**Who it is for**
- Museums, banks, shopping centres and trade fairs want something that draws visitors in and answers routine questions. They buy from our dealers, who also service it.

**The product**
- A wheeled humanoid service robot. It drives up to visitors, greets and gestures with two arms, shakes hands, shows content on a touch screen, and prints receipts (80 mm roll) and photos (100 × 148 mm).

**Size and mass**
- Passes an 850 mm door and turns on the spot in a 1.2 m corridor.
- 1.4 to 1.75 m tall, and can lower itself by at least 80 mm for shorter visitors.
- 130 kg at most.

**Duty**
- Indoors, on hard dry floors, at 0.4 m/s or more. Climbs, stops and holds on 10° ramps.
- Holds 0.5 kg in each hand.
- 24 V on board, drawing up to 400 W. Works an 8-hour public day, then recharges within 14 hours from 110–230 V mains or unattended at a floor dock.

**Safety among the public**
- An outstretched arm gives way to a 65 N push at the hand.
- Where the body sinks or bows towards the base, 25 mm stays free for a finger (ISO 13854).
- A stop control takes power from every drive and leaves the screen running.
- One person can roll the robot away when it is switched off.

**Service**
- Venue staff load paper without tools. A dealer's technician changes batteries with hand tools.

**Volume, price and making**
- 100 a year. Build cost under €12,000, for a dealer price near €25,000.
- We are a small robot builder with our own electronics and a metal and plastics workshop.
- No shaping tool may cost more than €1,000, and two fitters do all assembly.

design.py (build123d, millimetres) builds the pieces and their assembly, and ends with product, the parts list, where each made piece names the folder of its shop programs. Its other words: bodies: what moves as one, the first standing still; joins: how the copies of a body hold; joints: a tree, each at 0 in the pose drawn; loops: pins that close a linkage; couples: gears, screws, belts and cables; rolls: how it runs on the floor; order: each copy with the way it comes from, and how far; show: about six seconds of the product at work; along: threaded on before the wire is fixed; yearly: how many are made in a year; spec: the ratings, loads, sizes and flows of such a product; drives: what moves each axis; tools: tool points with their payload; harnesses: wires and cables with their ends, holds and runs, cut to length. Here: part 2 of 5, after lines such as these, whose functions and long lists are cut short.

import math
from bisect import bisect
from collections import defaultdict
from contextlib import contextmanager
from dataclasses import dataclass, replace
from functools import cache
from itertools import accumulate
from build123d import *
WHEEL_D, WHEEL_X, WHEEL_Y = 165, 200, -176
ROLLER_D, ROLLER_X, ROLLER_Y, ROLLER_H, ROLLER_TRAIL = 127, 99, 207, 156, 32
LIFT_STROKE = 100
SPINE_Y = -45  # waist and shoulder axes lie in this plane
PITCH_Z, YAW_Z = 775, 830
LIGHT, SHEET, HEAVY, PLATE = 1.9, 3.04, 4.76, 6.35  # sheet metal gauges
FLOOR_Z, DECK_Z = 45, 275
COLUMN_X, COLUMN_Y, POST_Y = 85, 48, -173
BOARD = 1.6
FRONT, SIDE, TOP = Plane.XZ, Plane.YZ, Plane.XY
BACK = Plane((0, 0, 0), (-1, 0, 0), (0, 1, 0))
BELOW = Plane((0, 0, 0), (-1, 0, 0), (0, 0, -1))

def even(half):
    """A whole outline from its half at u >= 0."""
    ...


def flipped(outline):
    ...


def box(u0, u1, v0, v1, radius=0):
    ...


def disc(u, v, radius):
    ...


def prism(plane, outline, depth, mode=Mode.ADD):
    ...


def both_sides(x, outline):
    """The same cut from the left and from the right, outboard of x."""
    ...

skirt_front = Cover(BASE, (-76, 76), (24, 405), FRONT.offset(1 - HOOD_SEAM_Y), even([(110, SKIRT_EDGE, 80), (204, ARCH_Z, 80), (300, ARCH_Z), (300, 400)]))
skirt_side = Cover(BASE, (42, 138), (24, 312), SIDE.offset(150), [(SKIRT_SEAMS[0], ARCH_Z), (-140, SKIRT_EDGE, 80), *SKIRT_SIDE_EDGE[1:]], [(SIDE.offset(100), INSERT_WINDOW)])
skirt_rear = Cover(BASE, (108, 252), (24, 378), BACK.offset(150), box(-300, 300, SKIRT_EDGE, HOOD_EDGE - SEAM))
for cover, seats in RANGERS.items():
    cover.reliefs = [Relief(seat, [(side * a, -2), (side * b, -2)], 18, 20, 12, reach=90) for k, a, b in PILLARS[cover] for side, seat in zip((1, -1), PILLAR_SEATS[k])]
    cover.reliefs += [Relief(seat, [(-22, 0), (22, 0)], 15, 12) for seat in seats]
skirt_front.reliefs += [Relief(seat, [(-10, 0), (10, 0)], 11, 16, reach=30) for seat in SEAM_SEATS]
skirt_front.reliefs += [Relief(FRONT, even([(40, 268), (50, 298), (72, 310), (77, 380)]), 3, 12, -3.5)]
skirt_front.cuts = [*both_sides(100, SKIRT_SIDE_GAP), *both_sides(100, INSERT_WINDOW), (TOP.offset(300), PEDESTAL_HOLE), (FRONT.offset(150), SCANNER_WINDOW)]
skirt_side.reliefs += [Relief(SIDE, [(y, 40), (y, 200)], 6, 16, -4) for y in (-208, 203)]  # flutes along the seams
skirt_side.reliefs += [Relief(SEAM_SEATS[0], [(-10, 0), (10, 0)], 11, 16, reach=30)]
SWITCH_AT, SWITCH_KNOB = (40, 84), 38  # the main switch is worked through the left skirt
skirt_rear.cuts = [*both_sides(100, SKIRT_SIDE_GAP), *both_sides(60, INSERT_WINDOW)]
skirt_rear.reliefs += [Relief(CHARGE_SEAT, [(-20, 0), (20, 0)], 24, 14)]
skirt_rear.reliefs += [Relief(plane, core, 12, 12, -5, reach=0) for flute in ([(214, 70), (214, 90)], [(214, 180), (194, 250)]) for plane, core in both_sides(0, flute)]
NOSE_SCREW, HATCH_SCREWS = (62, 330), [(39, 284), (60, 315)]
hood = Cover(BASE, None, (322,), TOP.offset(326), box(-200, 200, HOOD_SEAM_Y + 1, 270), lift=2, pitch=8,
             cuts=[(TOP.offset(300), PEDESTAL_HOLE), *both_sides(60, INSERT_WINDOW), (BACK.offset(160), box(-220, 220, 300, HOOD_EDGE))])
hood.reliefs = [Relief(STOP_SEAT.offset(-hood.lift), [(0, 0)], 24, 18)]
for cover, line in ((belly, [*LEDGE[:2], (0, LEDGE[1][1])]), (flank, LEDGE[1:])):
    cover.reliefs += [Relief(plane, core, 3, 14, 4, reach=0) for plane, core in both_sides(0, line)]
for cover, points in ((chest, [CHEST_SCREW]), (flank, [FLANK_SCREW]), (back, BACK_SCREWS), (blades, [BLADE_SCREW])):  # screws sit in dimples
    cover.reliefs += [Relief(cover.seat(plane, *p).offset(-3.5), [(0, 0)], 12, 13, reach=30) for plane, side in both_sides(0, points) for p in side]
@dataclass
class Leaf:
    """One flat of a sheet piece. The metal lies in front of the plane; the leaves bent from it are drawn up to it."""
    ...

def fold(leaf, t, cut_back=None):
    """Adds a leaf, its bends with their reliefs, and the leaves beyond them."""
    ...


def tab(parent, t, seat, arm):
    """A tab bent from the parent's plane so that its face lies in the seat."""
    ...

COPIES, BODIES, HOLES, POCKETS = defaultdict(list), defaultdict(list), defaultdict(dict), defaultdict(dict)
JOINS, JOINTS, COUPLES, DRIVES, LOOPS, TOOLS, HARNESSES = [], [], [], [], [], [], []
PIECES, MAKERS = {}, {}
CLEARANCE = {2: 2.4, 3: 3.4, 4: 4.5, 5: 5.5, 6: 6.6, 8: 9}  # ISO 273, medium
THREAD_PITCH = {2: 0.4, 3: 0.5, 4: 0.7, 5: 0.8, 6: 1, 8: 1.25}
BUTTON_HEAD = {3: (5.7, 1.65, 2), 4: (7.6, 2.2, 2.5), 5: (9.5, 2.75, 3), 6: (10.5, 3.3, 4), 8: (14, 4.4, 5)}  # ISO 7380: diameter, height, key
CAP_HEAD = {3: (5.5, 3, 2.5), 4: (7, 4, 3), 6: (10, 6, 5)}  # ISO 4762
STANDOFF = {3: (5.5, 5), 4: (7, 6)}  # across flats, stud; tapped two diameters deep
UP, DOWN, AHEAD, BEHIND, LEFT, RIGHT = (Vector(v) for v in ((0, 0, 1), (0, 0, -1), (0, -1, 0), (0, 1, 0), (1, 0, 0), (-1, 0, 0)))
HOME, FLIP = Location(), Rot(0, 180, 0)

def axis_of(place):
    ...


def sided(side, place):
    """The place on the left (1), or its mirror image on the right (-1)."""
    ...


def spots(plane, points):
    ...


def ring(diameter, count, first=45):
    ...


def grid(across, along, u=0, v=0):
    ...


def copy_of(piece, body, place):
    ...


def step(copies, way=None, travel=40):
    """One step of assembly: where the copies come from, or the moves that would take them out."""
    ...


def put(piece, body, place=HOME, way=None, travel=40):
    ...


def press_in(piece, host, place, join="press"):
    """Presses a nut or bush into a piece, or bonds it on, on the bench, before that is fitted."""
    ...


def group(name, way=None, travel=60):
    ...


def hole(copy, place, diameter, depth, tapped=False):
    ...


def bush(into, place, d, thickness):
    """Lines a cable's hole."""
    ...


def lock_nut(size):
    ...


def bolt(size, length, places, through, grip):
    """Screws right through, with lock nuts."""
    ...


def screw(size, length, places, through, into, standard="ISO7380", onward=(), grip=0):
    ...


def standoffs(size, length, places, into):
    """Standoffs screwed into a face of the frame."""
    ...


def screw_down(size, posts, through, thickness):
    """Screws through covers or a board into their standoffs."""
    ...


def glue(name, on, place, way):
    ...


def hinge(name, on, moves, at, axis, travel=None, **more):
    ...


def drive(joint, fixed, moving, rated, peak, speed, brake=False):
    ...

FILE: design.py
def drilled(shape, name):
    """The piece with the holes of its screws, the slots of its cable ties and the pockets of its sockets."""
    if not HOLES[name] and not POCKETS[name]:
        return shape
    tools = [Solid.make_cylinder(d / 2, depth, Plane(place * FLIP)) for place, d, depth, _ in HOLES[name].values()]
    for place, wide, long, deep, core in POCKETS[name].values():
        room = lambda wide, long: Solid.make_box(wide, long, deep + 1, Plane(place * Pos(-wide / 2, -long / 2, -deep)))
        tools.append(room(wide, long) - room(*core) if core else room(wide, long))
    with BuildPart() as part:
        add(shape)
        add(tools, mode=Mode.SUBTRACT)
    return part.part


def piece(name, material, finish, handed=False):
    """Lists a made piece; a handed one is drawn for the left side and mirrored for the right."""

    def listed(build):
        left = name + " left" * handed
        MAKERS[left] = cache(lambda: drilled(build(), left))
        if handed:
            MAKERS[name + " right"] = cache(lambda: mirror(MAKERS[left](), Plane.YZ))
        for each in [left, name + " right"][: 1 + handed]:
            PIECES[each] = {"folder": each.lower().replace(" ", "_"), "material": material, "finish": finish}
        return MAKERS[left]

    return listed


def bought(name, sold_as, material, finish, grams):
    def listed(build):
        PIECES[name] = {"bought": sold_as, "material": material, "finish": finish, "grams": grams}
        MAKERS[name] = cache(lambda: drilled(build(), name))
        return MAKERS[name]

    return listed


def hand(side):
    return " left" if side > 0 else " right"


def turned(*profile):
    """Adds the solid of a half section (diameter, z) or (diameter, z, chamfer) about the z axis."""
    points, cut = [Vector(p[0] / 2, 0, p[1]) for p in profile], []
    for k, (p, given) in enumerate(zip(points, profile)):
        cut += [p + (q - p).normalized() * given[2] for q in (points[k - 1], points[(k + 1) % len(points)])] if len(given) > 2 else [p]
    revolve(Face(Wire.make_polygon(cut)), Axis.Z)


def revolved(*profile):
    with BuildPart() as part:
        turned(*profile)
    return part.part


def sheet(thickness, *leaf):
    with BuildPart() as part:
        fold(Leaf(*leaf), thickness)
    return part.part


def hexagon(across_flats, u=0, v=0):
    return [(u + x, v + y) for x, y in ring(across_flats / math.cos(math.pi / 6), 6, 0)]


def make_screw(standard, size, length):
    across, high, key = (BUTTON_HEAD if standard == "ISO7380" else CAP_HEAD)[size]
    crown = [(across, 0.15 * high), (0.85 * across, 0.6 * high), (0.55 * across, high)] if standard == "ISO7380" else [(across, high, 0.1 * size)]
    with BuildPart() as part:
        turned((0, -length), (size, -length, 0.12 * size), (size, 0), (across, 0), *crown, (0, high))
        prism(TOP.offset(0.4 * high), hexagon(key), high, Mode.SUBTRACT)
    return part.part


def make_standoff(size, length):
    across, stud = STANDOFF[size]
    with BuildPart() as part:
        prism(TOP, hexagon(across), length)
        prism(BELOW, disc(0, 0, size / 2), stud)
        prism(TOP.offset(max(length - 2 * size, 1)), disc(0, 0, size / 2), 2 * size, Mode.SUBTRACT)
    return part.part


def thread(male, size, start, end):
    return {"male": male, "d": size, "pitch": THREAD_PITCH[size], "from": start, "to": end}


def fastener(standard, size, length):
    name = {"ISO7380": "Screw", "ISO4762": "Cap screw", "standoff": "Standoff"}[standard] + f" M{size}x{length}"
    if standard == "standoff":
        across, stud = STANDOFF[size]
        bought(name, f"male-female hexagon standoff M{size} x {length} + {stud}, {across} across flats", "brass", "nickel", round(0.007 * across**2 * length, 1))(lambda: make_standoff(size, length))
        PIECES[name]["threads"] = [thread(True, size, (0, 0, 0), (0, 0, -stud)), thread(False, size, (0, 0, length), (0, 0, max(length - 2 * size, 1)))]
    else:
        PIECES[name], MAKERS[name] = {"bought": f"{standard} M{size}x{length}"}, cache(lambda: make_screw(standard, size, length))
    return name


bought("Bond nut", "bonding nut M3 on a round base 9 x 1, 4 high", "stainless steel", "steel", 0.8)(lambda: revolved((3, 0), (9, 0), (9, 1), (5.5, 1), (5.5, 4, 0.3), (3, 4)))
PIECES["Bond nut"]["threads"] = [thread(False, 3, (0, 0, 0), (0, 0, 4))]


def bearing(number, bore, outside, width):
    """A sealed ball bearing as its two rings."""
    race = bore + 0.32 * (outside - bore)
    for which, small, large in (("inner", bore, race), ("outer", race + 0.1, outside)):
        name = f"Bearing {number} {which} ring"
        PIECES[name] = {"bought": f"BEARING {number}"}
        MAKERS[name] = cache(lambda small=small, large=large: revolved((small, 0), (large, 0), (large, width), (small, width)))


def put_bearing(number, inner_body, outer_body, place, way):
    rings = [copy_of(f"Bearing {number} {which} ring", body, place) for which, body in (("inner", inner_body), ("outer", outer_body))]
    step(rings, way)
    return rings


ALUMINIUM, BAR, STEEL, STRONG_STEEL, TURNING_STEEL, FILAMENT = "aluminium 5052-H32", "aluminium 6061-T6", "mild steel S235", "structural steel S355", "steel C45", "ABS"
WHITE, BLUE, BLACK, GREY, FRAME = "white plastic", "#2f7fd0 plastic", "black plastic", "#55524f paint", "black paint"


# z = 0 is the mounting face; the output hub stands toward +z, and the cables pass through the middle.
@dataclass(frozen=True)
class Size:
    name: str
    reducer: str
    grams: tuple  # fixed ring, output ring, wave generator
    outside: float
    long: float  # of the fixed ring
    flexspline: float  # bore
    input: float  # bore of the wave generator
    mount_holes: tuple
    output: float
    output_holes: tuple
    pilot: tuple  # bore of the output ring, and where the hub ends in it
    hub: float  # height of the hub's face
    bracket: float
    ratio: int
    rated: float  # N m
    peak: float
    speed: float  # degrees a second
    flange: float  # of the housing, for the mounting screws
    mount_screw: int
    hub_name: str


# The reducers mate as flat hat-type units of sizes 14 and 20 do: 70 x 17.5 and 90 x 19, with M3 screws.
SMALL = Size("Small", "flat strain wave reducer size 14, 100:1, with crossed roller output bearing, wave generator bored 14 to order", (175, 125, 30),
             70, 16.5, 34, 14, ring(64, 8, 0), 49, ring(40, 8, 0), (20, -3), 6, SHEET, 100, 5.4, 14, 90, 5, 25, "Small")
LARGE = Size("Large", "flat strain wave reducer size 20, 160:1, with crossed roller output bearing", (255, 200, 65),
             90, 18, 50, 20, ring(84, 12, 0), 69, ring(61.4, 12, 0), (50, -1.5), 10, HEAVY, 160, 28, 30, 60, 7, 30, "Large")
TALL = replace(SMALL, hub=SMALL.hub + HEAVY - SHEET, bracket=HEAVY, mount_screw=28, hub_name="Tall")  # the small servo on a heavy bracket
STOUT = replace(LARGE, bracket=PLATE)  # the large servo on a plate
# Peaks are the board's current limits, 1.6 and 2.2 A at 0.125 N m/A and 70% efficiency. Driven backwards, friction adds to the torque,
# so the board then halves its limit: a shoulder gives way to 31 N m, about 52 N at the hand.
LINK_PILOT, KEY_HOLE, SHAFT_STUB, INPUT_SCREWS = 16, 5.6, 14, ring(26, 4)  # KEY_HOLE takes the head of a cap screw as a dowel
HUB_FLANGE, HUB_BOSS, HUB_SCREWS, HUB_DOWEL, DOWEL = 5, 54, grid(24, 34), (0, 20), (4, 12)  # of the large hub
FLANGE_T, HOUSING_WAIST, HOUSING_END, COVER_D, COVER_CIRCLE, COVER_SPIGOT = 6, 56, -39, 70, 62, 2.4
STATOR_D, STATOR_BORE, ROTOR_BORE, STACK_TOP, STACK_END, END_TURNS = 50, 35, 26, -23, -31, (3.3, 4.4)  # the end turns keep 1.2 from housing and cover
FRONT_BEARING_Z, REAR_BEARING_Z, COVER_FLOOR = -18.5, -39.5, -40.5
FRONT_SEAT, REAR_SEAT, END_ROOM = 23.98, 24.03, 0.15  # N7; the rear ring finds its place in retaining compound, so that the pair is not preloaded
QUILL_D, QUILL_BORE, QUILL_SEAT, QUILL_SHOULDERS, QUILL_TOP = 11, 8, 10, (-3, -40.3), 4
SHAFT_BORE, MAGNET_T, SERVO_BOARD_Z = 12, 2, -43
LEAD_HOLE, LEAD_HOLE_D = (17, -10), 8  # motor and Hall leads pass cover and board here
PIN_NOTCH = 14  # in the cover's rim, under the pins of the lying socket
MOTOR = "frameless torque motor 50 x 8, bore 26, 24 V, 0.25 N m, Hall sensors"
bearing(6802, 15, 24, 5)
PIECES["Dowel"], MAKERS["Dowel"] = {"bought": "ISO2338 4x12"}, cache(lambda: revolved((0, 0), (DOWEL[0], 0, 0.3), (*DOWEL, 0.3), (0, DOWEL[1])))


def make_reducer_ring(size):
    """The output bearing's outer ring with the hat-shaped flexspline."""
    bore, pilot, brim = size.output + 0.4, size.outside - 16, 1.7 - size.long
    return revolved((bore, 0), (size.outside, 0, 0.3), (size.outside, -size.long), (pilot, -size.long), (pilot, brim),
                    (size.flexspline, brim), (size.flexspline, -6), (size.flexspline + 1, -6), (size.flexspline + 1, brim + 0.6), (bore, brim + 0.6))


def make_reducer_output(size):
    bore, end, teeth = size.pilot[0], 2.7 - size.long, size.flexspline + 1.2
    return revolved((bore, 1, 0.3), (size.output, 1, 0.3), (size.output, end), (teeth, end), (teeth, -5), (bore, -5))


def make_wave_generator(size):
    return revolved((size.input, -6), (size.flexspline - 0.2, -6), (size.flexspline - 0.2, -12), (size.input, -12))


def make_servo_housing(size):
    face, pilot = -size.long, size.outside - 16.04
    return revolved((21, -12.5), (30, -12.5, 0.5), (30, face + 1.5), (pilot, face + 1.5, 0.3), (pilot, face),
                    (size.outside, face, 0.3), (size.outside, face - size.flange), (HOUSING_WAIST, face - size.flange),
                    (HOUSING_WAIST, HOUSING_END + FLANGE_T), (COVER_D, HOUSING_END + FLANGE_T), (COVER_D, HOUSING_END, 0.3),
                    (STATOR_D + 0.05, HOUSING_END, 0.3), (STATOR_D + 0.05, STACK_TOP), (STATOR_D - 2.4, STACK_TOP), (STATOR_D - 2.4, FRONT_BEARING_Z),
                    (FRONT_SEAT, FRONT_BEARING_Z, 0.3), (FRONT_SEAT, FRONT_BEARING_Z + 5), (21, FRONT_BEARING_Z + 5))


def make_servo_hub(size):
    """Its boss centres the link and lines the cables' way through it."""
    top, rim, pilot, end, shoulder = round(size.hub + HEAVY + 0.1), size.output - 1, size.pilot[0] - 0.04, size.pilot[1], QUILL_SHOULDERS[0]
    face = [(HUB_BOSS, size.hub, 0.3), (HUB_BOSS, HUB_FLANGE), (rim, HUB_FLANGE, 0.3)] if size is LARGE else [(rim, size.hub, 0.3)]
    boss = [(LINK_PILOT, end), (LINK_PILOT, shoulder, 0.3)] if size is LARGE else []
    return revolved((QUILL_BORE, top, 1), (LINK_PILOT - 0.2, top, 0.5), (LINK_PILOT - 0.2, size.hub), *face, (rim, 1, 0.3), (pilot, 1), (pilot, end, 0.4), *boss,
                    (QUILL_SEAT, shoulder, 0.2), (QUILL_SEAT, QUILL_TOP + 0.2), (QUILL_BORE, QUILL_TOP + 0.2))


for size in (SMALL, LARGE):
    bought(f"{size.name} reducer ring", size.reducer, "steel", "blackened steel", size.grams[0])(lambda size=size: make_reducer_ring(size))
    bought(f"{size.name} reducer output", size.reducer, "steel", "steel", size.grams[1])(lambda size=size: make_reducer_output(size))
    bought(f"{size.name} wave generator", size.reducer, "steel", "steel", size.grams[2])(lambda size=size: make_wave_generator(size))
    piece(f"{size.name} servo housing", BAR, "black anodised aluminium")(lambda size=size: make_servo_housing(size))
for size in (SMALL, TALL, LARGE):
    piece(f"{size.hub_name} servo hub", BAR, "aluminium")(lambda size=size: make_servo_hub(size))


@piece("Quill", BAR, "aluminium")
def make_quill():
    """Pressed into the hub up to its shoulder; it carries the encoder's magnet and keeps the cables off the rotor."""
    (front, rear), tight = QUILL_SHOULDERS, QUILL_SEAT + 0.03
    return revolved((QUILL_BORE, QUILL_TOP, 0.2), (tight, QUILL_TOP, 0.3), (tight, front), (QUILL_D, front), (QUILL_D, rear), (QUILL_SEAT + 0.05, rear),
                    (QUILL_SEAT + 0.05, rear - MAGNET_T, 0.2), (QUILL_BORE, rear - MAGNET_T, 0.4))


@piece("Input hub", BAR, "aluminium")
def make_input_hub():
    """Centres the large wave generator on the rotor shaft, and is screwed to it."""
    pilot = LARGE.input - 0.03
    return revolved((SHAFT_STUB, -4, 0.3), (33, -4, 0.3), (33, -6), (pilot, -6), (pilot, -12, 0.4), (SHAFT_STUB, -12, 0.2))


@bought("Stator", MOTOR, "electrical steel and copper", "copper", 85)
def make_stator():
    winding, front, rear = STATOR_D - 3.6, STACK_TOP + END_TURNS[0], STACK_END - END_TURNS[1]
    return revolved((STATOR_BORE + 1, front), (winding, front, 1), (winding, STACK_TOP), (STATOR_D, STACK_TOP), (STATOR_D, STACK_END), (winding, STACK_END),
                    (winding, rear), (STATOR_BORE + 1, rear), (STATOR_BORE, STACK_END), (STATOR_BORE, STACK_TOP))


@bought("Rotor", MOTOR, "steel and NdFeB", "nickel", 32)
def make_rotor():
    return revolved((ROTOR_BORE, STACK_TOP), (STATOR_BORE - 1.2, STACK_TOP), (STATOR_BORE - 1.2, STACK_END), (ROTOR_BORE, STACK_END))


@piece("Rotor shaft", TURNING_STEEL, "steel")
def make_rotor_shaft():
    stub, seat, journal, shoulder = SHAFT_STUB - 0.03, ROTOR_BORE - 0.05, 15.01, 17.5
    return revolved((SHAFT_BORE, -6, 0.2), (stub, -6, 0.3), (stub, -12), (journal, -12, 0.2), (journal, FRONT_BEARING_Z), (shoulder, FRONT_BEARING_Z), (shoulder, STACK_TOP + 2),
                    (29, STACK_TOP + 2, 0.3), (29, STACK_TOP), (seat, STACK_TOP), (seat, STACK_END, 0.4), (shoulder, STACK_END), (shoulder, REAR_BEARING_Z + 5),
                    (journal, REAR_BEARING_Z + 5), (journal, REAR_BEARING_Z, 0.3), (SHAFT_BORE, REAR_BEARING_Z, 0.3))


@piece("Servo cover", BAR, "black anodised aluminium")
def make_servo_cover():
    spigot = HOUSING_END + COVER_SPIGOT
    with BuildPart() as part:
        turned((REAR_SEAT, REAR_BEARING_Z + 5, 0.3), (30, REAR_BEARING_Z + 5, 0.5), (30, spigot), (STATOR_D, spigot, 0.3), (STATOR_D, HOUSING_END), (COVER_D, HOUSING_END, 0.3),
               (COVER_D, SERVO_BOARD_Z), (HOUSING_WAIST, SERVO_BOARD_Z), (HOUSING_WAIST, COVER_FLOOR), (21, COVER_FLOOR), (21, REAR_BEARING_Z - END_ROOM), (REAR_SEAT, REAR_BEARING_Z - END_ROOM))
        prism(BELOW.offset(-COVER_FLOOR), box(-PIN_NOTCH / 2, PIN_NOTCH / 2, 0, COVER_D), COVER_FLOOR - SERVO_BOARD_Z, Mode.SUBTRACT)
    return part.part


@bought("Encoder magnet", "diametric ring magnet 18 x 10.1 x 2", "NdFeB", "nickel", 2.6)
def make_encoder_magnet():
    top = QUILL_SHOULDERS[1]
    return revolved((10.1, top - MAGNET_T), (18, top - MAGNET_T), (18, top), (10.1, top))


def circuit_board(outline, screws, windows=(), pegs=()):
    with BuildPart() as part:
        prism(TOP, outline, BOARD)
        for cut in [*(disc(*p, 1.6) for p in screws), *(disc(*peg) for peg in pegs), *windows]:
            prism(TOP, cut, BOARD, Mode.SUBTRACT)
    return part.part


SERVO_BOARD = disc(0, 0, COVER_D / 2), ring(COVER_CIRCLE, 3, 270), [disc(0, 0, 6.5), disc(-LEAD_HOLE[0], LEAD_HOLE[1], LEAD_HOLE_D / 2)]
DRIVE_BOARD = box(-42, 42, -32, 32, 3), grid(75, 55)
POWER_BOARD = box(-80, 80, -50, 50, 3), grid(150, 90)
MOTION_BOARD = box(-55, 55, -35, 35, 3), grid(100, 60)
HAND_BOARD = box(-26, 26, -18, 18, 3), [(0, 14), (0, -14)]
SERVO_PLUGS = {"J1": (0, -22.5), "J2": (0, 26.5), "J3": (-25, 0)}
DRIVE_PLUGS = {"J1": (-17, 25.8), "J2": (17, 25.8), "J3": (-17, -25), "J4": (20, -27), "J5": (37, 15)}
POWER_PLUGS = {"J1": (72, 14), "J2": (-20, 43), "J3": (-46, 43), "J4": (0, 45), "J5": (72, -16), "J6": (-72, -16), "J7": (-36, -43), "J8": (60, -45), "J9": (-72, 30), "J10": (56, 45),
               "J11": (-62, -45), "J12": (30, 45), "J13": (-5, -43), "J14": (68, 32)}
MOTION_PLUGS = {"J1": (25, -28), "J2": (-4, 29), "J3": (14, 29), "J4": (34, 29), "J5": (-22, 30), "J6": (-4, -28), "J7": (-18, 2), "J8": (-48, -10), "J9": (-48, 14), "J10": (-30, -28)}
HAND_PLUGS = {"J1": (-14, 13), "J2": (-12, -13), "J3": (12, -13)}
SERVO_PEGS = [(side * 3.75, 24, 0.85) for side in (1, -1)]  # of the lying socket
POWER_PEGS = [(POWER_PLUGS["J14"][0] + side * 6.2, POWER_PLUGS["J14"][1] - 2.3, 1.5) for side in (1, -1)]  # Molex Mega-Fit
for name, shape in (("Servo", (*SERVO_BOARD, SERVO_PEGS)), ("Drive", DRIVE_BOARD), ("Power", (*POWER_BOARD, (), POWER_PEGS)), ("Motion", MOTION_BOARD), ("Hand", HAND_BOARD)):
    piece(f"{name} board", "FR4", "blue")(lambda shape=shape: circuit_board(*shape))


def mount_board(name, screws, place, *on, high=6):
    posts = [post for k, spot in enumerate(spots(place, screws)) for post in standoffs(3, high, [spot], on[k * len(on) // len(screws)])]
    board = put(name, on[0].body, place * Pos(0, 0, high), axis_of(place), 15)
    screw_down(3, posts, [], BOARD)
    return board


SERVOS = {}


def nearest(places, ways):
    """Those of the places that lie farthest along each of some directions."""
    return [max(places, key=lambda place: place.position.dot(way)) for way in ways]


class Servo:
    """Builds one servo on the bench as a closed unit; its case belongs to one body and its hub to another.

    The heads of the cap screws that close it locate and clock the bracket (keys) and a small servo's link (hub_keys)."""

    def __init__(self, name, size, place, case, output, way=True, travel=70, turn=0, keys=(AHEAD, BEHIND), hub_keys=()):
        self.name, self.size, self.place, self.axis, self.turned = name, size, place, axis_of(place), place * Rot(Z=turn)
        front, rear, spin, self.large = self.axis, -self.axis, name + " rotor", size.name == LARGE.name
        self.keys = nearest(spots(place, size.mount_holes), keys)
        self.hub_keys = nearest(spots(self.turned * Pos(0, 0, size.hub), size.output_holes[::2]), hub_keys)
        with group(name + " servo", rear if way is True else way, travel):
            self.housing = put(f"{size.name} servo housing", case, place)
            front_rings = put_bearing(6802, spin, case, place * Pos(0, 0, FRONT_BEARING_Z), rear)
            self.stator = put("Stator", case, place, rear)
            shaft = put("Rotor shaft", spin, place, rear)
            self.rotor = put("Rotor", spin, place, rear)
            rear_rings = put_bearing(6802, spin, case, place * Pos(0, 0, REAR_BEARING_Z), rear)
            cover = put("Servo cover", case, place, rear)
            self.ring, self.output, generator = (copy_of(f"{size.name} {part}", *where) for part, *where in (("reducer ring", case, place), ("reducer output", output, self.turned), ("wave generator", spin, place)))
            step([self.ring, self.output, generator], front)
            screw(3, 25, self.keys, [self.ring], self.housing, "ISO4762")
            driven = put("Input hub", spin, place, front) if self.large else generator
            if self.large:
                screw(3, 6, spots(place * Pos(0, 0, -4), INPUT_SCREWS), [driven], generator)
            with group(name + " hub", front, 50):
                self.hub = put(f"{size.hub_name} servo hub", output, self.turned)
                quill = put("Quill", output, place, rear, 15)
            if self.large:
                screw(3, 12, spots(self.turned * Pos(0, 0, HUB_FLANGE), size.output_holes[::2]), [self.hub], self.output, "ISO4762")
                dowel = put("Dowel", output, self.turned * Pos(*HUB_DOWEL, size.hub + 4 - DOWEL[1]), front, 15)
                hole(self.hub, dowel.place * Pos(0, 0, DOWEL[1]), DOWEL[0], 2 * DOWEL[1])
                JOINS.append((dowel, self.hub, "press"))
            screw(3, 12, self.hub_keys, [self.hub], self.output, "ISO4762")
            magnet = put("Encoder magnet", output, place, rear)
            self.board = put("Servo board", case, place * Pos(0, 0, SERVO_BOARD_Z) * FLIP, rear)
            screw(3, 12, spots(self.board.place * Pos(0, 0, BOARD), SERVO_BOARD[1]), [cover], self.housing)
        bush(cover, place * Pos(*LEAD_HOLE, COVER_FLOOR) * FLIP, LEAD_HOLE_D, HOUSING_END + COVER_SPIGOT - COVER_FLOOR)
        JOINS.extend([(self.stator, self.housing, "glue"), (self.rotor, shaft, "glue"), (driven, shaft, "glue"), (quill, self.hub, "press"), (magnet, quill, "glue"),
                      (front_rings[0], shaft, "press"), (rear_rings[0], shaft, "press"), (front_rings[1], self.housing, "press"), (rear_rings[1], cover, "glue")])
        SERVOS[name] = self

    def mount(self, bracket):
        """Screws through the bracket and the reducer's ring into the housing."""
        size, up = self.size, Pos(0, 0, self.size.bracket)
        for key in self.keys:
            hole(bracket, key * up * Pos(0, 0, 1), KEY_HOLE, size.bracket + 2)
        free = [place * up for place in spots(self.place, size.mount_holes) if all((place.position - key.position).length > 1 for key in self.keys)]
        screw(3, size.mount_screw, free, [bracket, self.ring], self.housing)

    def carry(self, link, thickness):
        """Screws through the link into a large hub, or through a small one into the reducer's output."""
        face = self.turned * Pos(0, 0, self.size.hub + thickness)
        hole(link, face * Pos(0, 0, 1), LINK_PILOT, thickness + 2)
        for key in self.hub_keys:
            hole(link, key * Pos(0, 0, thickness + 1), KEY_HOLE, thickness + 2)
        if self.large:
            hole(link, face * Pos(*HUB_DOWEL, 1), DOWEL[0] + 0.1, thickness + 2)
            screw(4, 2 * math.ceil(thickness / 2 + 4), spots(face, HUB_SCREWS), [link], self.hub)
        else:
            screw(3, 16, spots(face, self.size.output_holes[1::2]), [link, self.hub], self.output)

    def joint(self, on, moves, axis, travel, speed=None):
        case, spin = self.housing.body, self.name + " rotor"
        hinge(self.name, on, moves, self.place.position, axis, travel)
        hinge(spin, case, spin, self.rotor.at(0, 0, STACK_TOP), axis)
        COUPLES.append({"follows": spin, "drive": self.name, "ratio": -self.size.ratio if case == on else self.size.ratio,
                        "between": [self.output.replace("reducer output", "wave generator"), self.output if case == on else self.ring], "unit": True})
        drive(self.name, self.stator, self.rotor, self.size.rated, self.size.peak, speed or self.size.speed)


def seat_for(size, u=0, v=0):
    """The window in a bracket through which a servo's output stands."""
    return disc(u, v, size.output / 2 + 1)


# ------------------------------------------------------------------ standard-size servo of wrist and fingers; ears on z = 0, the case runs toward +y
MINI = "hobby servo standard 60 g, digital, metal gears, 5 V, 2 N m stall, with a sprung overload clutch in its output gear"  # beyond stall it slips, and the potentiometer follows the horn
MINI_CASE, MINI_EARS, HORN_Z, CRANK = box(-10, 10, -10.1, 30.3, 1), grid(10, 49.5, 0, 10.1), 17, 12


@bought("Mini servo case", MINI, "plastic and aluminium", BLACK, 56)
def make_mini_servo_case():
    with BuildPart() as part:
        prism(TOP.offset(-26.7), MINI_CASE, 36.7)
        prism(TOP, box(-9.5, 9.5, -17.1, 37.3, 2), 2.5)
        for ear in MINI_EARS:
            prism(TOP, disc(*ear, 2.2), 2.5, Mode.SUBTRACT)
        prism(TOP.offset(10), disc(0, 0, 6.5), 1.6)
        prism(TOP.offset(2), disc(0, 0, 3), 10, Mode.SUBTRACT)
    return part.part


@bought("Mini servo horn", MINI, "aluminium", "aluminium", 4)
def make_mini_servo_horn():
    return revolved((0, 2.05), (5.9, 2.05), (5.9, 11.7), (9, 11.7), (9, HORN_Z - 4), (31, HORN_Z - 4), (31, HORN_Z, 0.3), (0, HORN_Z))


def mini_servo(place, bracket, output, horn_turn=0):
    case, horn = copy_of("Mini servo case", bracket.body, place), copy_of("Mini servo horn", output, place * Rot(Z=horn_turn))
    step([case, horn], axis_of(place))
    screw(3, 6, spots(place * Pos(0, 0, 2.5), MINI_EARS), [case], bracket, grip=2.5)
    return case, horn


# ================================================================== chassis
FLOOR_TOP, DECK_TOP = FLOOR_Z + PLATE, DECK_Z + PLATE
WALL_X, WALL_FLANGE = 160, 196
AXLE_D, AXLE_Z, TYRE_W = 16, WHEEL_D / 2, 45
AXLE_BLOCK, AXLE_SHOULDER = (32, 50, 37), 28  # the bore is open at the top, where the axle's flat stands 0.65 proud
BATTERY, BATTERY_X, BATTERY_Y, TERMINALS = (138, 229, 205), 69, -7, [(-42, -90), (42, -90)]
TERMINAL_D, TERMINAL_H, RING = 16, 4, 1  # a ring terminal lies under each pole screw
PAD, PAD_SQUEEZE, PAD_Z = (200, 50, 6), 2, 145
GUIDE = (100, 26, 20)  # foam on walls and deck, which the blocks squeeze as they slide in
CLAMP_Y, STOP_Y = (BATTERY_Y + way * (BATTERY[1] / 2 + PAD[2] - PAD_SQUEEZE) for way in (-1, 1))
CLAMP_SCREWS, CLAMP_TRAVEL = [(x, CLAMP_Y - 34) for x in (-75, 0, 75)], 4
SWITCH_X, DOCK_Y = 274, -225
SKIDS = [(90, -288), (236, 72)]  # under nose and flank; their edges clear the foot and the crest of a ramp of 10 degrees by 6 and more
LIFT_Y, LOAD_CELL = -45, (40, 96, 5)
WALL_BUSH, DECK_BUSH = (138, 238), (120, 142)
POST, CAMBER = 10, 0.08  # standoff between a tab and its cover, and what the cover curves over its end


def tab_seats(cover, plane, points):
    """Faces of the tabs that carry a cover's standoffs."""
    return [cover.seat(plane, *p).offset(-cover.wall - CAMBER - POST) for p in points]


def with_mirror(seats):
    return [*seats, *(Plane(sided(-1, seat.location)) for seat in seats)]


def tabs(plane, thickness, seats, arms):
    """Tabs for seats on the left and their mirror images."""
    return [tab(plane, thickness, seat, arm) for seat, arm in zip(with_mirror(seats), [*arms, *flipped(arms)])]

FRONT_LOW, NOSE_SEATS = tab_seats(skirt_front, FRONT, [(165, 84)]), tab_seats(skirt_front, FRONT, [NOSE_SCREW])
REAR_SEAM = tab_seats(skirt_rear, SIDE, [(198, 242)])
SIDE_LOW, SIDE_HIGH = tab_seats(skirt_side, SIDE, [(-45, 84), (150, 84)]), tab_seats(skirt_side, SIDE, [(-55, 240), (130, 246)])
REAR_LOW, REAR_HIGH = tab_seats(skirt_rear, SIDE, [(218, 80)]), tab_seats(skirt_rear, BACK, [(-110, 248)])
HOOD_SEATS = tab_seats(hood, BACK, [(-50, 392)]) + tab_seats(hood, SIDE, [(125, 462)])


@piece("Floor plate", STEEL, FRAME)
def make_floor_plate():
    plane = TOP.offset(FLOOR_Z)
    half, outer, (y, z) = [(110, -304, 20), (173, -241, 20), (173, -62, 6), (250, -62, 10), (250, 107, 10)], SWITCH_X + PLATE, SWITCH_AT
    outline = [*half[:-1], (250, y - 32, 4), (outer, y - 32), (outer, y + 32), (250, y + 32, 4), *even(half)[len(half) - 1 :]]
    switch_tab = Leaf(SIDE.offset(SWITCH_X), [(y - 32, FLOOR_Z), (y + 32, FLOOR_Z), (y + 32, z + 22, 8), (y - 32, z + 22, 8)], [disc(y, z, 11.2)])
    return sheet(PLATE, plane, outline, [], [switch_tab, *tabs(plane, PLATE, FRONT_LOW + SIDE_LOW + REAR_LOW, [(130, -250), (225, -38), (232, 92), (226, 92)])])


@piece("Chassis wall", ALUMINIUM, FRAME, handed=True)
def make_chassis_wall():
    outline = [(-115, FLOOR_TOP + 14), (-62, FLOOR_TOP + 14), (-62, FLOOR_TOP), (100, FLOOR_TOP), (100, ROLLER_H, 10), (262, ROLLER_H), (262, 200, 10), (170, DECK_Z - 20), (170, DECK_Z), (-115, DECK_Z)]
    return sheet(HEAVY, SIDE.offset(WALL_X), outline, [], [Leaf(TOP.offset(FLOOR_TOP), box(WALL_X, WALL_FLANGE, -62, 100)), Leaf(TOP.offset(DECK_Z - HEAVY), box(WALL_X, WALL_FLANGE, -115, 170))])


@piece("Roller beam", STEEL, FRAME)
def make_roller_beam():
    cheek = box(ROLLER_Y - 54, ROLLER_Y + 54, ROLLER_H, ROLLER_H + 40)
    return sheet(HEAVY, TOP.offset(ROLLER_H), box(-WALL_X, WALL_X, ROLLER_Y - 54, ROLLER_Y + 54), [], [Leaf(plane, outline) for plane, outline in both_sides(WALL_X - HEAVY, cheek)])


@piece("Deck plate", ALUMINIUM, FRAME)
def make_deck_plate():
    plane = TOP.offset(DECK_Z)
    outline = even([(70, -236, 20), (WALL_FLANGE, -125, 20), (WALL_FLANGE, 172, 20), (110, 240, 20)])
    return sheet(PLATE, plane, outline, [box(-25, 25, LIFT_Y - 31, LIFT_Y + 31, 4)], tabs(plane, PLATE, SIDE_HIGH + REAR_SEAM, [(170, -45), (170, 112), (160, 150)]))


@piece("Battery stop", STEEL, FRAME)
def make_battery_stop():
    low, top = PAD_Z - 40, PAD_Z + 50
    outline = even([(WALL_X, low), (WALL_X, top - 10), (WALL_X - 12, top - 10), (WALL_X - 12, top)])
    cheeks = both_sides(WALL_X - LIGHT, box(STOP_Y - 40, STOP_Y + LIGHT, low, top - 10))
    return sheet(LIGHT, BACK.offset(STOP_Y), outline, [], [*(Leaf(*cheek) for cheek in cheeks), Leaf(TOP.offset(top - LIGHT), box(12 - WALL_X, WALL_X - 12, STOP_Y, STOP_Y + 25))])


@piece("Battery clamp", ALUMINIUM, FRAME)
def make_battery_clamp():
    """It is pushed home until both pads are squeezed; its slots take up what the blocks differ in length."""
    half, r = PAD[0] / 2, CLEARANCE[6] / 2
    foot = Leaf(TOP.offset(FLOOR_TOP), even([(half, CLAMP_Y), (half, CLAMP_Y - 70, 8)]), [box(x - r, x + r, y - r - CLAMP_TRAVEL, y + r + CLAMP_TRAVEL, r) for x, y in CLAMP_SCREWS])
    return sheet(HEAVY, FRONT.offset(-CLAMP_Y), even([(half, FLOOR_TOP), (half, PAD_Z + 35, 8)]), [], [foot])


@piece("Battery pad", "foam", "black rubber")
def make_battery_pad():
    long, high, thick = PAD
    return sheet(thick, TOP, box(-long / 2, long / 2, -high / 2, high / 2, 5))


@piece("Battery guide", "foam", "black rubber")
def make_battery_guide():
    long, high, thick = GUIDE
    return sheet(thick, SIDE.offset(-thick / 2), [(-long / 2, 0), (long / 2, 0), (long / 2, high, 3), (30 - long / 2, high, 20), (-long / 2, high - 12, 3)])


@piece("Axle block", BAR, "aluminium")
def make_axle_block():
    long, wide, high = AXLE_BLOCK
    with BuildPart() as part:
        prism(TOP, box(-long / 2, long / 2, -wide / 2, wide / 2), high)
    return part.part


@piece("Axle clamp", STEEL, FRAME)
def make_axle_clamp():
    """Bears on the axle's flat; the motor's lead rises through it, outside the batteries' way."""
    long, wide, _ = AXLE_BLOCK
    return sheet(PLATE, TOP, box(-long / 2, long / 2, -wide / 2, wide / 2, 3))


HUB_MOTOR = "brushless hub motor wheel 6.5 inch, 24 V, 1.6 N m/A, 12 N m at 7.5 A, with spring-applied brake set to 11 N m 24 V 12 W, Hall sensors, solid tyre, lead out of the axle's flat"
AXLE_LONG, AXLE_FLAT = 60, 6.5


@bought("Hub motor axle", HUB_MOTOR, "steel and copper", "steel", 2100)
def make_hub_motor_axle():
    with BuildPart() as part:
        turned((0, 14), (100, 14), (100, -14), (20, -14), (20, -AXLE_SHOULDER), (AXLE_D - 0.05, -AXLE_SHOULDER), (AXLE_D - 0.05, -AXLE_LONG, 1), (0, -AXLE_LONG))
        prism(BELOW.offset(AXLE_SHOULDER), box(-10, 10, AXLE_FLAT, 10), AXLE_LONG, Mode.SUBTRACT)
    return part.part


@bought("Hub motor wheel", HUB_MOTOR, "aluminium and steel", "black rubber", 1800)
def make_hub_motor_wheel():
    half = TYRE_W / 2
    with BuildPart() as part:
        turned((0, half - 3), (120, half - 3), (126, half), (WHEEL_D, half), (WHEEL_D, -half), (126, -half), (120, 3 - half), (20.1, 3 - half), (20.1, -14.1), (100.6, -14.1), (100.6, 14.1), (0, 14.1))
        fillet([e for e in part.edges().filter_by(GeomType.CIRCLE) if e.radius > WHEEL_D / 2 - 1], 15)
    return part.part


CASTOR = "swivel castor, top plate 100 x 85, 127 x 37 polyurethane, 200 kg"


@bought("Roller plate", CASTOR, "steel", "zinc steel", 260)
def make_roller_plate():
    with BuildPart() as part:
        prism(BELOW, box(-42.5, 42.5, -50, 50, 8), 3)
        turned((0, -3), (60, -3), (60, -8), (14, -8), (14, -17.2), (24, -17.2), (24, -20), (0, -20))
    return part.part


@bought("Roller fork", CASTOR, "steel", "zinc steel", 420)
def make_roller_fork():
    axle = ROLLER_D / 2 - ROLLER_H
    with BuildPart() as part:
        turned((14.1, -8.1), (64, -8.1), (64, -17.1), (14.1, -17.1))
        for plane, outline in both_sides(22, [(-20, -15), (20, -15), (ROLLER_TRAIL + 20, axle - 13, 12), (ROLLER_TRAIL - 10, axle - 13, 12)]):
            prism(plane, outline, 3)
        prism(SIDE.offset(-28), disc(ROLLER_TRAIL, axle, 5), 56)
    return part.part


@bought("Roller wheel", CASTOR, "nylon and polyurethane", "dark grey plastic", 330)
def make_roller_wheel():
    return revolved((10.1, 21.9), (30, 21.9), (34, 8), (96, 8), (100, 18.5), (ROLLER_D, 18.5, 5), (ROLLER_D, -18.5, 5), (100, -18.5), (96, -8), (34, -8), (30, -21.9), (10.1, -21.9))


@bought("Battery", "sealed lead-acid AGM battery 12 V 55 Ah, M6 terminals, recessed grips", "lead and ABS", "dark grey plastic", 17000)
def make_battery():
    wide, long, high = BATTERY
    with BuildPart() as part:
        prism(TOP, box(-wide / 2, wide / 2, -long / 2, long / 2, 6), high)
        chamfer(part.edges().group_by(Axis.Z)[-1], 2.5)
        for terminal in TERMINALS:
            prism(TOP.offset(high), disc(*terminal, TERMINAL_D / 2), TERMINAL_H)
        for face in (FRONT, BACK):
            prism(face.offset(long / 2 - 12), box(-40, 40, high - 42, high - 18, 5), 12, Mode.SUBTRACT)
    return part.part


@bought("Pole boot", "push-on insulating boot for a battery pole with an M6 ring terminal", "rubber", "black rubber", 2)
def make_pole_boot():
    with BuildPart() as part:
        for wall, high, mode in ((1.5, 11.5, Mode.ADD), (0, 10.3, Mode.SUBTRACT)):
            prism(TOP, disc(0, 0, TERMINAL_D / 2 - 0.02 + wall), high, mode)
            prism(TOP, box(-4.5 - wall, 4.5 + wall, 0, 16), high, mode)
    return part.part


def case(wide, long, high, radius=3):
    with BuildPart() as part:
        prism(TOP, box(-wide / 2, wide / 2, -long / 2, long / 2, radius), high)
        chamfer(part.edges().group_by(Axis.Z)[-1], min(radius / 2, 2))
    return part.part


CHARGER = (120, 96, 52)
bought("Charger", "enclosed lead-acid charger 110-230 V in, 28.8 V 5 A out, fused", "aluminium", "aluminium", 900)(lambda: case(*CHARGER))
FUSE_HOLDER, BATTERY_SOCKET = (18, 40, 12), (28, 30, 15)
bought("Battery fuse", "closed in-line holder with blade fuse 25 A 32 V, AWG10 leads", "PA6", BLACK, 18)(lambda: case(*FUSE_HOLDER))
bought("Battery socket", "XT90 socket in a bolt-down holder, 45 A", "PA6", "yellow plastic", 14)(lambda: case(*BATTERY_SOCKET, 2))


MAIN_SWITCH = "battery selector switch 1-0-2, 48 V 100 A, with a 20 A breaker in its feed and an unswitched tap behind that"  # on, off, push


@bought("Main switch", MAIN_SWITCH, "PA6", BLACK, 130)
def make_main_switch():
    with BuildPart() as part:
        prism(BELOW, box(-30, 30, -22, 22, 6), 40)
        prism(TOP, disc(0, 0, 11), 14)
    return part.part


@bought("Main switch knob", MAIN_SWITCH, "PA6", "red plastic", 10)
def make_main_switch_knob():
    with BuildPart() as part:
        turned((0, 14), (SWITCH_KNOB, 14), (SWITCH_KNOB, 18, 1), (0, 18))
        prism(TOP.offset(18), box(-4, 4, 2 - SWITCH_KNOB / 2, SWITCH_KNOB / 2 - 2, 3), 16)
    return part.part


SKID_M = 8  # thread diameter, M
SKID_PITCH = 1.25  # thread pitch
SKID_STUD = 10  # length of thread above the base
SKID_D = 30  # base diameter
SKID_H = 13  # height from the base's underside to its top
SKID_RIM = 5  # height of the base's rim
SKID_AF = 14  # hexagon on the base, across flats
SKID_HEX = 6  # height of that hexagon


def make_skid_stud():
    with BuildPart() as stud:
        with Locations((0, 0, 3 - SKID_H)):  # moulded into the base to 3 mm above its underside
            Cylinder(SKID_M / 2, SKID_STUD + SKID_H - 3, align=(Align.CENTER, Align.CENTER, Align.MIN))
        chamfer(stud.edges().sort_by(Axis.Z)[-1], SKID_PITCH * 0.6)
    return stud.part


def make_skid_base():
    with BuildPart() as base:
        with Locations((0, 0, -SKID_H)):
            Cylinder(SKID_D / 2, SKID_RIM, align=(Align.CENTER, Align.CENTER, Align.MIN))
            fillet(base.edges().sort_by(Axis.Z)[-1], SKID_RIM * 0.4)
            chamfer(base.edges().sort_by(Axis.Z)[0], 0.6)
            with Locations((0, 0, SKID_RIM)):
                Cone(SKID_D * 0.36, SKID_AF * 0.58, 2, align=(Align.CENTER, Align.CENTER, Align.MIN))
        with BuildSketch():
            RegularPolygon(SKID_AF / 2, 6, major_radius=False)
        extrude(amount=-SKID_HEX)
        with Locations((0, 0, 3 - SKID_H)):
            Cylinder(SKID_M / 2, SKID_H, align=(Align.CENTER, Align.CENTER, Align.MIN), mode=Mode.SUBTRACT)
    return base.part


SKID = "levelling foot, fixed base M8 x 10, base 30, 100 kg"
bought("Skid stud", SKID, "zinc steel", "zinc steel", 6.8)(make_skid_stud)
bought("Skid base", SKID, "PA6", BLACK, 3.7)(make_skid_base)
PIECES["Skid stud"]["threads"] = [thread(True, SKID_M, (0, 0, 0), (0, 0, SKID_STUD))]


NUT_H, THIN_NUT_H = 6.8, 4


def make_nut(high=NUT_H):
    with BuildPart() as part:
        prism(TOP, hexagon(13), high)
        prism(TOP, disc(0, 0, 4), 8, Mode.SUBTRACT)
    return part.part


PIECES["Nut M8"], MAKERS["Nut M8"] = {"bought": "ISO4032 M8"}, cache(make_nut)
PIECES["Thin nut M8"], MAKERS["Thin nut M8"] = {"bought": "ISO4035 M8"}, cache(lambda: make_nut(THIN_NUT_H))


@bought("Serrated nut", "serrated flange nut M5, class 8, zinc plated, DIN 6923", "steel", "zinc steel", 2.1)
def make_serrated_nut():
    with BuildPart() as part:
        prism(TOP, hexagon(8), 5)
        turned((0, 0), (11.8, 0), (11.8, 1), (7.8, 2), (0, 2))
        prism(TOP, disc(0, 0, 2.5), 5, Mode.SUBTRACT)
    return part.part


PIECES["Serrated nut"]["threads"] = [thread(False, 5, (0, 0, 0), (0, 0, 5))]
DOCK_BLOCK, CONTACT_X = (130, 44, 12), 36


@piece("Dock block", "acetal (POM)", BLACK)
def make_dock_block():
    wide, long, high = DOCK_BLOCK
    with BuildPart() as part:
        prism(TOP, box(-wide / 2, wide / 2, -long / 2, long / 2), high)
    return part.part


@piece("Dock contact", "copper", "nickel")
def make_dock_contact():
    return sheet(LIGHT, TOP, even([(20, -20, 3), (20, 20, 3), (4, 20, 1), (4, 32, 2)]))


floor = put("Floor plate", "base")
DOCK_BUSH = Vector(-214, 20, FLOOR_TOP)
bush(floor, Pos(DOCK_BUSH), 18, PLATE)
WHEELS, WALLS, BATTERY_SOCKETS = {}, {}, {}
for side in (1, -1):
    block = put("Axle block", "base", sided(side, Pos(WHEEL_X - AXLE_SHOULDER - AXLE_BLOCK[0] / 2, WHEEL_Y, FLOOR_TOP)), UP)
    hole(block, block.place * Pos(AXLE_BLOCK[0] / 2, 0, AXLE_Z - FLOOR_TOP) * Rot(Y=90), AXLE_D, AXLE_BLOCK[0])
    name, place = "wheel" + hand(side), sided(side, Pos(WHEEL_X, WHEEL_Y, AXLE_Z) * SIDE.location)
    WHEELS[side] = copy_of("Hub motor axle", "base", place), copy_of("Hub motor wheel", name, place)
    step(WHEELS[side], LEFT * side, 50)
    clamp = put("Axle clamp", "base", block.place * Pos(0, 0, AXLE_Z - FLOOR_TOP + AXLE_FLAT), UP)
    bush(clamp, clamp.place * Pos(0, 0, PLATE), 13, PLATE)
    screw(6, 50, spots(clamp.place * Pos(0, 0, PLATE), grid(16, 30)), [clamp, block], floor, "ISO4762")
    hinge(name, "base", name, WHEELS[side][0].at(0, 0, 0), LEFT)
    # The peak is the board's limit of 10 A; a ramp of 10 degrees asks 10.2 N m to climb and 9.1 to hold. The controller slows by 0.5 m/s2 at most.
    drive(name, *WHEELS[side], 12, 16, 350, True)
    for where, (x, y) in zip(("nose", "flank"), SKIDS):  # they catch a tilt
        with group(f"{where} skid" + hand(side), DOWN, 20):
            step([copy_of(part, "base", Pos(side * x, y, FLOOR_Z - THIN_NUT_H)) for part in ("Skid stud", "Skid base")])
            jam_nut = put("Thin nut M8", "base", Pos(side * x, y, FLOOR_Z) * FLIP, UP, 25)
        hole(floor, jam_nut.place, SKID_M, PLATE + 1, True)
main_switch = put("Main switch", "base", SIDE.offset(SWITCH_X).location * Pos(*SWITCH_AT), [RIGHT * 16, UP * 60])
screw(4, 12, spots(main_switch.place * Pos(0, 0, PLATE), [(-23, 0), (23, 0)]), [floor], main_switch)
put("Main switch knob", "base", main_switch.place, LEFT, 20)
dock = put("Dock block", "base", Pos(0, DOCK_Y, FLOOR_Z) * FLIP, DOWN, 15)
screw(4, 16, spots(dock.place * Pos(0, 0, DOCK_BLOCK[2]), [(0, -12), (0, 12)]), [dock], floor)
CONTACTS = [put("Dock contact", "base", dock.place * Pos(x, 0, DOCK_BLOCK[2]), DOWN, 10) for x in (-CONTACT_X, CONTACT_X)]
for contact in CONTACTS:
    screw(4, 10, spots(contact.place * Pos(0, 0, LIGHT), [(-12, 12), (12, 12)]), [contact], dock)
for side in (1, -1):
    WALLS[side] = put("Chassis wall" + hand(side), "base", HOME, UP)
    screw(6, 12, spots(TOP.offset(FLOOR_TOP + HEAVY), [(side * 186, y) for y in (-45, 0, 85)]), [WALLS[side]], floor)
    outside = SIDE.offset(WALL_X + HEAVY).location
    bush(WALLS[side], sided(side, outside * Pos(*WALL_BUSH)), 24, HEAVY)
    press_in("Battery guide", WALLS[side], sided(side, Pos(WALL_X, BATTERY_Y, PAD_Z) * Rot(Y=-90)), "glue")
    BATTERY_SOCKETS[side] = socket = put("Battery socket", "base", sided(side, outside * Pos(-92, 240) * Rot(Z=90)), LEFT * side, 15)
    screw(3, 8, spots(socket.place * Pos(0, -6, -HEAVY) * FLIP, [(-8, 0), (8, 0)]), [WALLS[side]], socket)
DRIVERS = {(side, y): mount_board("Drive board", DRIVE_BOARD[1], sided(side, SIDE.offset(WALL_X + HEAVY).location * Pos(y, 190)), WALLS[side]) for side, y in ((1, -15), (-1, -15), (1, 85))}
battery_stop = put("Battery stop", "base", HOME, UP, 180)
glue("Battery pad", battery_stop, FRONT.offset(-STOP_Y).location * Pos(0, PAD_Z), AHEAD)
deck = put("Deck plate", "base", HOME, UP)
for side in (1, -1):
    bush(deck, sided(side, Pos(*DECK_BUSH, DECK_TOP)), 22, PLATE)
    press_in("Battery guide", deck, Pos(side * (BATTERY_X - 26), 50, DECK_Z) * FLIP, "glue")
    screw(5, 10, [sided(side, p) for p in spots(outside, [(STOP_Y - 26, PAD_Z + z) for z in (-28, 2)])], [WALLS[side]], battery_stop, grip=HEAVY)
    screw(6, 16, spots(TOP.offset(DECK_TOP), [(side * 186, y) for y in (-95, 30, 150)]), [deck], WALLS[side], grip=PLATE)
# The earth stud: its first nut bites through the deck's coat, and the rings of inlet and charger each have a nut of their own.
earth = Pos(36, 226, DECK_TOP)
put(fastener("ISO7380", 5, 30), "base", earth, UP)
hole(deck, earth, CLEARANCE[5], PLATE + 1)
EARTH_NUTS = [put(name, "base", earth * FLIP * Pos(0, 0, PLATE + k * (5 + RING)), DOWN, 30) for k, name in enumerate(("Serrated nut", "Serrated nut", lock_nut(5)))]
# With the front skirt and the clamp off, each block is unplugged and slides out forwards with its fused lead and covered poles.
BATTERIES = {}
for side in (1, -1):
    with group("battery" + hand(side), AHEAD, 400):
        battery = put("Battery", "base", Pos(side * BATTERY_X, BATTERY_Y, FLOOR_TOP))
        lid = battery.place * Pos(0, 0, BATTERY[2])
        poles = screw(6, 10, spots(lid * Pos(0, 0, TERMINAL_H + RING), TERMINALS), [], battery)
        BATTERIES[side] = poles, glue("Battery fuse", battery, lid * Pos(0, -80), UP)
        for place, turn in zip(spots(lid, TERMINALS), (180, 0)):
            JOINS.append((put("Pole boot", "base", place * Rot(Z=turn), UP, 15), battery, "press"))
with group("battery clamp", AHEAD, 160):
    battery_clamp = put("Battery clamp", "base")
    glue("Battery pad", battery_clamp, BACK.offset(CLAMP_Y).location * Pos(0, PAD_Z), BEHIND)
screw(6, 12, spots(TOP.offset(FLOOR_TOP + HEAVY), CLAMP_SCREWS), [], floor)
with group("rollers", BEHIND, 130):
    roller_beam = put("Roller beam", "base")
    charger = put("Charger", "base", Pos(0, ROLLER_Y, ROLLER_H + HEAVY), UP)
    screw(4, 12, spots(BELOW.offset(-ROLLER_H), [(-40, ROLLER_Y), (40, ROLLER_Y)]), [roller_beam], charger)
    for side in (1, -1):
        place, swivel, roller = Pos(side * ROLLER_X, ROLLER_Y, ROLLER_H), "swivel" + hand(side), "roller" + hand(side)
        unit = [copy_of("Roller plate", "base", place), copy_of("Roller fork", swivel, place), copy_of("Roller wheel", roller, place * Pos(0, ROLLER_TRAIL, ROLLER_D / 2 - ROLLER_H) * SIDE.location)]
        step(unit, DOWN)
        bolt(8, 20, spots(place * Pos(0, 0, -3) * FLIP, grid(60, 80)), [unit[0], roller_beam], 3 + HEAVY)
        hinge(swivel, "base", swivel, unit[0].at(0, 0, -12), UP)
        hinge(roller, swivel, roller, unit[2].at(0, 0, 0), LEFT)
for side in (1, -1):
    outside = sided(side, SIDE.offset(WALL_X + HEAVY).location)
    screw(6, 16, spots(outside, [(side * (ROLLER_Y + y), ROLLER_H + 28) for y in (-36, 36)]), [WALLS[side]], roller_beam, grip=HEAVY)
power_board = mount_board("Power board", POWER_BOARD[1], Pos(0, 165, DECK_TOP), deck)

# ================================================================== lift and waist
COLUMN_TOP, RAIL_X, RAIL_LONG, RAIL_Z, RAIL_H = 650, 44, 320, 485, 28
RAIL_SCREWS, BLOCKS_Z = range(-150, 151, 60), (475, 610)
CARRIAGE_X, CARRIAGE_Y, CARRIAGE_Z = 66, COLUMN_Y - RAIL_H, 440
LUG_Y, LUG_ROOM = (-40, -10), 3  # a lug of each carriage half runs in a slot of the column, whose ends stop the lift just past its end switches
CLEVIS_H, EYE, PIN_D, PIN_HEAD = 28, 20, 6, 10
LIFT_CLOSED, PITCH_CLOSED, PITCH_STROKE, PITCH_LEVER = 205, 155, 50, 90
CRADLE_X, CRADLE_Z = 57, YAW_Z - LARGE.hub
LIFT_FOOT_Z = DECK_TOP + LOAD_CELL[2] + CLEVIS_H
LIFT_HEAD_Z = LIFT_FOOT_Z + LIFT_CLOSED + LIFT_STROKE
PITCH_HEAD_Z = CRADLE_Z - CLEVIS_H
PITCH_FOOT_Z = PITCH_HEAD_Z - PITCH_CLOSED - PITCH_STROKE / 2
PITCH_Y = SPINE_Y - PITCH_LEVER
GUARD_X, GUARD_Y, GUARD_Z = CARRIAGE_X + HEAVY + 30, -186, (650, 788)
GUARD_FRONT_TOP, GUARD_SLOPE_Y = 762, (-105, -145)  # the guard dips under the belly, so that the torso's floor leaves a finger room in a bow
GUARD_SCREWS, GUARD_BACK_SCREWS = [(-110, 675), (-110, 750)], [(6, 688), (6, 764)]
GUARD_BACK_Y, GUARD_BACK_Z = 62, (665, 775)
bearing(6004, 20, 42, 12)


@piece("Column", ALUMINIUM, FRAME)
def make_column():
    outer, rear = COLUMN_X + PLATE, COLUMN_Y + PLATE
    cheek = [(rear, DECK_TOP + 24), (24, DECK_TOP + 24), (24, DECK_TOP), (-110, DECK_TOP), (-110, 520, 10), (0, 545, 10), (0, COLUMN_TOP, 6), (rear, COLUMN_TOP)]
    foot = box(COLUMN_X, COLUMN_X + 52, -110, 24)
    slot = box(LUG_Y[0] - LUG_ROOM, LUG_Y[1] + LUG_ROOM, CARRIAGE_Z - LIFT_STROKE - LUG_ROOM, CARRIAGE_Z + HEAVY + LUG_ROOM, LUG_ROOM)
    return sheet(PLATE, BACK.offset(COLUMN_Y), box(-outer, outer, DECK_TOP + 24, COLUMN_TOP), [],
                 [Leaf(*side, [window], [Leaf(TOP.offset(DECK_TOP), sole)]) for side, window, sole in zip(both_sides(COLUMN_X, cheek), (slot, flipped(slot)), (foot, flipped(foot)))])


RAIL = "profile rail 15, 320 long, with two standard carriages, 11.4 kN"


@bought("Lift rail", RAIL, "steel", "steel", 460)
def make_lift_rail():
    with BuildPart() as part:
        prism(FRONT.offset(-RAIL_LONG / 2), even([(7.5, 0), (7.5, 6), (5.5, 8), (5.5, 10), (7.5, 12), (7.5, 15)]), RAIL_LONG)
        for y in RAIL_SCREWS:
            prism(TOP.offset(9.7), disc(0, y, 3.75), 6, Mode.SUBTRACT)
    return part.part


@bought("Rail carriage", RAIL, "steel", "steel", 180)
def make_rail_carriage():
    with BuildPart() as part:
        prism(FRONT.offset(-30.7), box(-17, 17, 4.3, RAIL_H, 1), 61.4)
        prism(FRONT.offset(-31), even([(7.55, 0), (7.55, 6.03), (5.55, 8.03), (5.55, 9.97), (7.55, 11.97), (7.55, 15.05)]), 62, Mode.SUBTRACT)
    return part.part


@piece("Lift carriage", STEEL, FRAME, handed=True)
def make_lift_carriage():
    outer = CARRIAGE_X + HEAVY
    cheek = [(CARRIAGE_Y, CARRIAGE_Z), (LUG_Y[0], CARRIAGE_Z), (LUG_Y[0], CARRIAGE_Z + 20, 5), (PITCH_Y - 27, 535, 10), (PITCH_Y - 27, 600, 10), (-122, 660, 20), (-122, 765, 10),
             (SPINE_Y - 22, PITCH_Z + 34, 20), (SPINE_Y + 26, PITCH_Z + 34, 20), (0, 750, 20), (0, 715), (CARRIAGE_Y, 715)]
    lug = Leaf(TOP.offset(CARRIAGE_Z), box(CARRIAGE_X, COLUMN_X + PLATE + LUG_ROOM, *LUG_Y))
    return sheet(HEAVY, FRONT.offset(-CARRIAGE_Y), box(18, outer, CARRIAGE_Z, 715), [], [Leaf(SIDE.offset(CARRIAGE_X), cheek, [disc(SPINE_Y, PITCH_Z, 16.1)], [lug])])


@piece("Cross member", STEEL, FRAME)
def make_cross_member():
    return sheet(HEAVY, BELOW, box(-CARRIAGE_X, CARRIAGE_X, -26, 26), [], [Leaf(*side) for side in both_sides(CARRIAGE_X - HEAVY, box(-26, 26, -36, 0))])


@piece("Clevis", STEEL, FRAME)
def make_clevis():
    half = EYE / 2 + 3
    cheek = [(-25, 0), (25, 0), (25, 14), (8, CLEVIS_H + 9, 8), (-8, CLEVIS_H + 9, 8), (-25, 14)]
    return sheet(SHEET, TOP, box(-half - SHEET, half + SHEET, -25, 25), [], [Leaf(*side) for side in both_sides(half, cheek)])


CLEVIS_HALF, CLIP_GROOVE = EYE / 2 + 3 + SHEET, (5, 0.8, 2.2)  # DIN 6799: diameter, width, from the tip


@piece("Clevis pin", TURNING_STEEL, "steel")
def make_clevis_pin():
    d, groove, (root, wide, tip) = PIN_D - 0.05, -CLEVIS_HALF - 0.1, CLIP_GROOVE
    return revolved((0, CLEVIS_HALF + 2), (PIN_HEAD, CLEVIS_HALF + 2), (PIN_HEAD, CLEVIS_HALF), (d, CLEVIS_HALF), (d, groove), (root, groove), (root, groove - wide), (d, groove - wide),
                    (d, groove - wide - tip, 0.5), (0, groove - wide - tip))


def make_e_clip():
    with BuildPart() as part:
        turned((5, 0), (11, 0), (11, 0.7), (5, 0.7))
        prism(TOP, [(0, -2.05), (6, -2.6), (6, 2.6), (0, 2.05)], 1, Mode.SUBTRACT)
    return part.part


PIECES["E-clip"], MAKERS["E-clip"] = {"bought": "DIN6799 5"}, cache(make_e_clip)


def make_actuator_body(closed, motor):
    """The rear eye is the origin, its pin lies along x; the motor stands beside the tube."""
    with BuildPart() as part:
        prism(SIDE.offset(-EYE / 2 - 2.8), box(-10, 10, -10, 20, 6), EYE + 5.6)
        prism(TOP.offset(14), box(-22, 22, min(motor, 0) - 22, max(motor, 0) + 22, 20), 30)
        prism(TOP.offset(44), disc(0, 0, 16.5), closed - 62)
        prism(TOP.offset(44), disc(0, motor, 19), 58)
        prism(TOP.offset(45), disc(0, 0, EYE / 2 + 0.05), closed, Mode.SUBTRACT)
        prism(SIDE.offset(-EYE), disc(0, 0, PIN_D / 2 + 0.02), 2 * EYE, Mode.SUBTRACT)
    return part.part


def make_actuator_rod(closed):
    with BuildPart() as part:
        turned((0, 10), (EYE, 10, 2), (EYE, 45 - closed), (0, 45 - closed))
        prism(SIDE.offset(-EYE / 2 - 2.8), disc(0, 0, 6), EYE + 5.6)
        prism(SIDE.offset(-EYE), disc(0, 0, PIN_D / 2 + 0.02), 2 * EYE, Mode.SUBTRACT)
    return part.part


for name, closed, stroke, speed in (("Lift", LIFT_CLOSED, LIFT_STROKE, 15), ("Pitch", PITCH_CLOSED, PITCH_STROKE, 15)):
    sold_as = f"electric linear actuator 24 V, 1000 N, {speed} mm/s, stroke {stroke}, self-locking screw, end switches, Hall feedback"
    sold_as += ", push-only nut" * (name == "Lift")  # the rod lifts off its nut: it never pulls the torso down, and that can be raised by hand
    bought(f"{name} actuator body", sold_as, "aluminium and steel", "aluminium", 720)(lambda closed=closed: make_actuator_body(closed, 38 if closed == PITCH_CLOSED else -38))
    bought(f"{name} actuator rod", sold_as, "stainless steel", "chrome", round(1.3 * closed))(lambda closed=closed: make_actuator_rod(closed))


PITCH_HOUSING_CIRCLE, TRUNNION_GAP = 54, CARRIAGE_X + HEAVY - CRADLE_X - PLATE


@piece("Pitch bearing housing", BAR, "aluminium")
def make_pitch_bearing_housing():
    return revolved((29, -4), (32, -4, 0.4), (32, 0), (64, 0, 0.4), (64, 14, 0.5), (41.98, 14, 0.5), (41.98, 2), (37, 2), (37, 1.5), (29, 1.5))  # seat N7


@piece("Trunnion", TURNING_STEEL, "steel")
def make_trunnion():
    """Pressed into its bearing up to the head; its pilot slides into the cradle, and a screw draws it home."""
    long = TRUNNION_GAP + 14
    return revolved((8.5, -4), (13.97, -4, 0.5), (13.97, 0), (20.01, 0, 0.4), (20.01, long), (26, long), (26, long + 3, 0.5), (8.5, long + 3))

@piece("Waist cradle", STEEL, FRAME)
def make_waist_cradle():
    outer = CRADLE_X + PLATE
    cheek = [(SPINE_Y - 36, CRADLE_Z + PLATE), (SPINE_Y - 36, PITCH_Z + 20), (SPINE_Y - 20, PITCH_Z - 22, 14), (SPINE_Y + 20, PITCH_Z - 22, 14), (SPINE_Y + 36, PITCH_Z + 20), (SPINE_Y + 36, CRADLE_Z + PLATE)]
    outline = even([(24, PITCH_Y - 28, 6), (42, SPINE_Y - 36), (outer, SPINE_Y - 36), (outer, SPINE_Y + 36), (42, SPINE_Y + 36), (26, SPINE_Y + 50, 10)])
    return sheet(PLATE, TOP.offset(CRADLE_Z), outline, [seat_for(LARGE, 0, SPINE_Y)], [Leaf(*side) for side in both_sides(CRADLE_X, cheek)])


def honeycomb(u, v, columns, rows):
    return [hexagon(17 - 1.6 * abs(c - (columns - 1) / 2), u + 20 * (c - (columns - 1) / 2), v + 23 * (r + c % 2 / 2)) for c in range(columns) for r in range(rows - c % 2)]
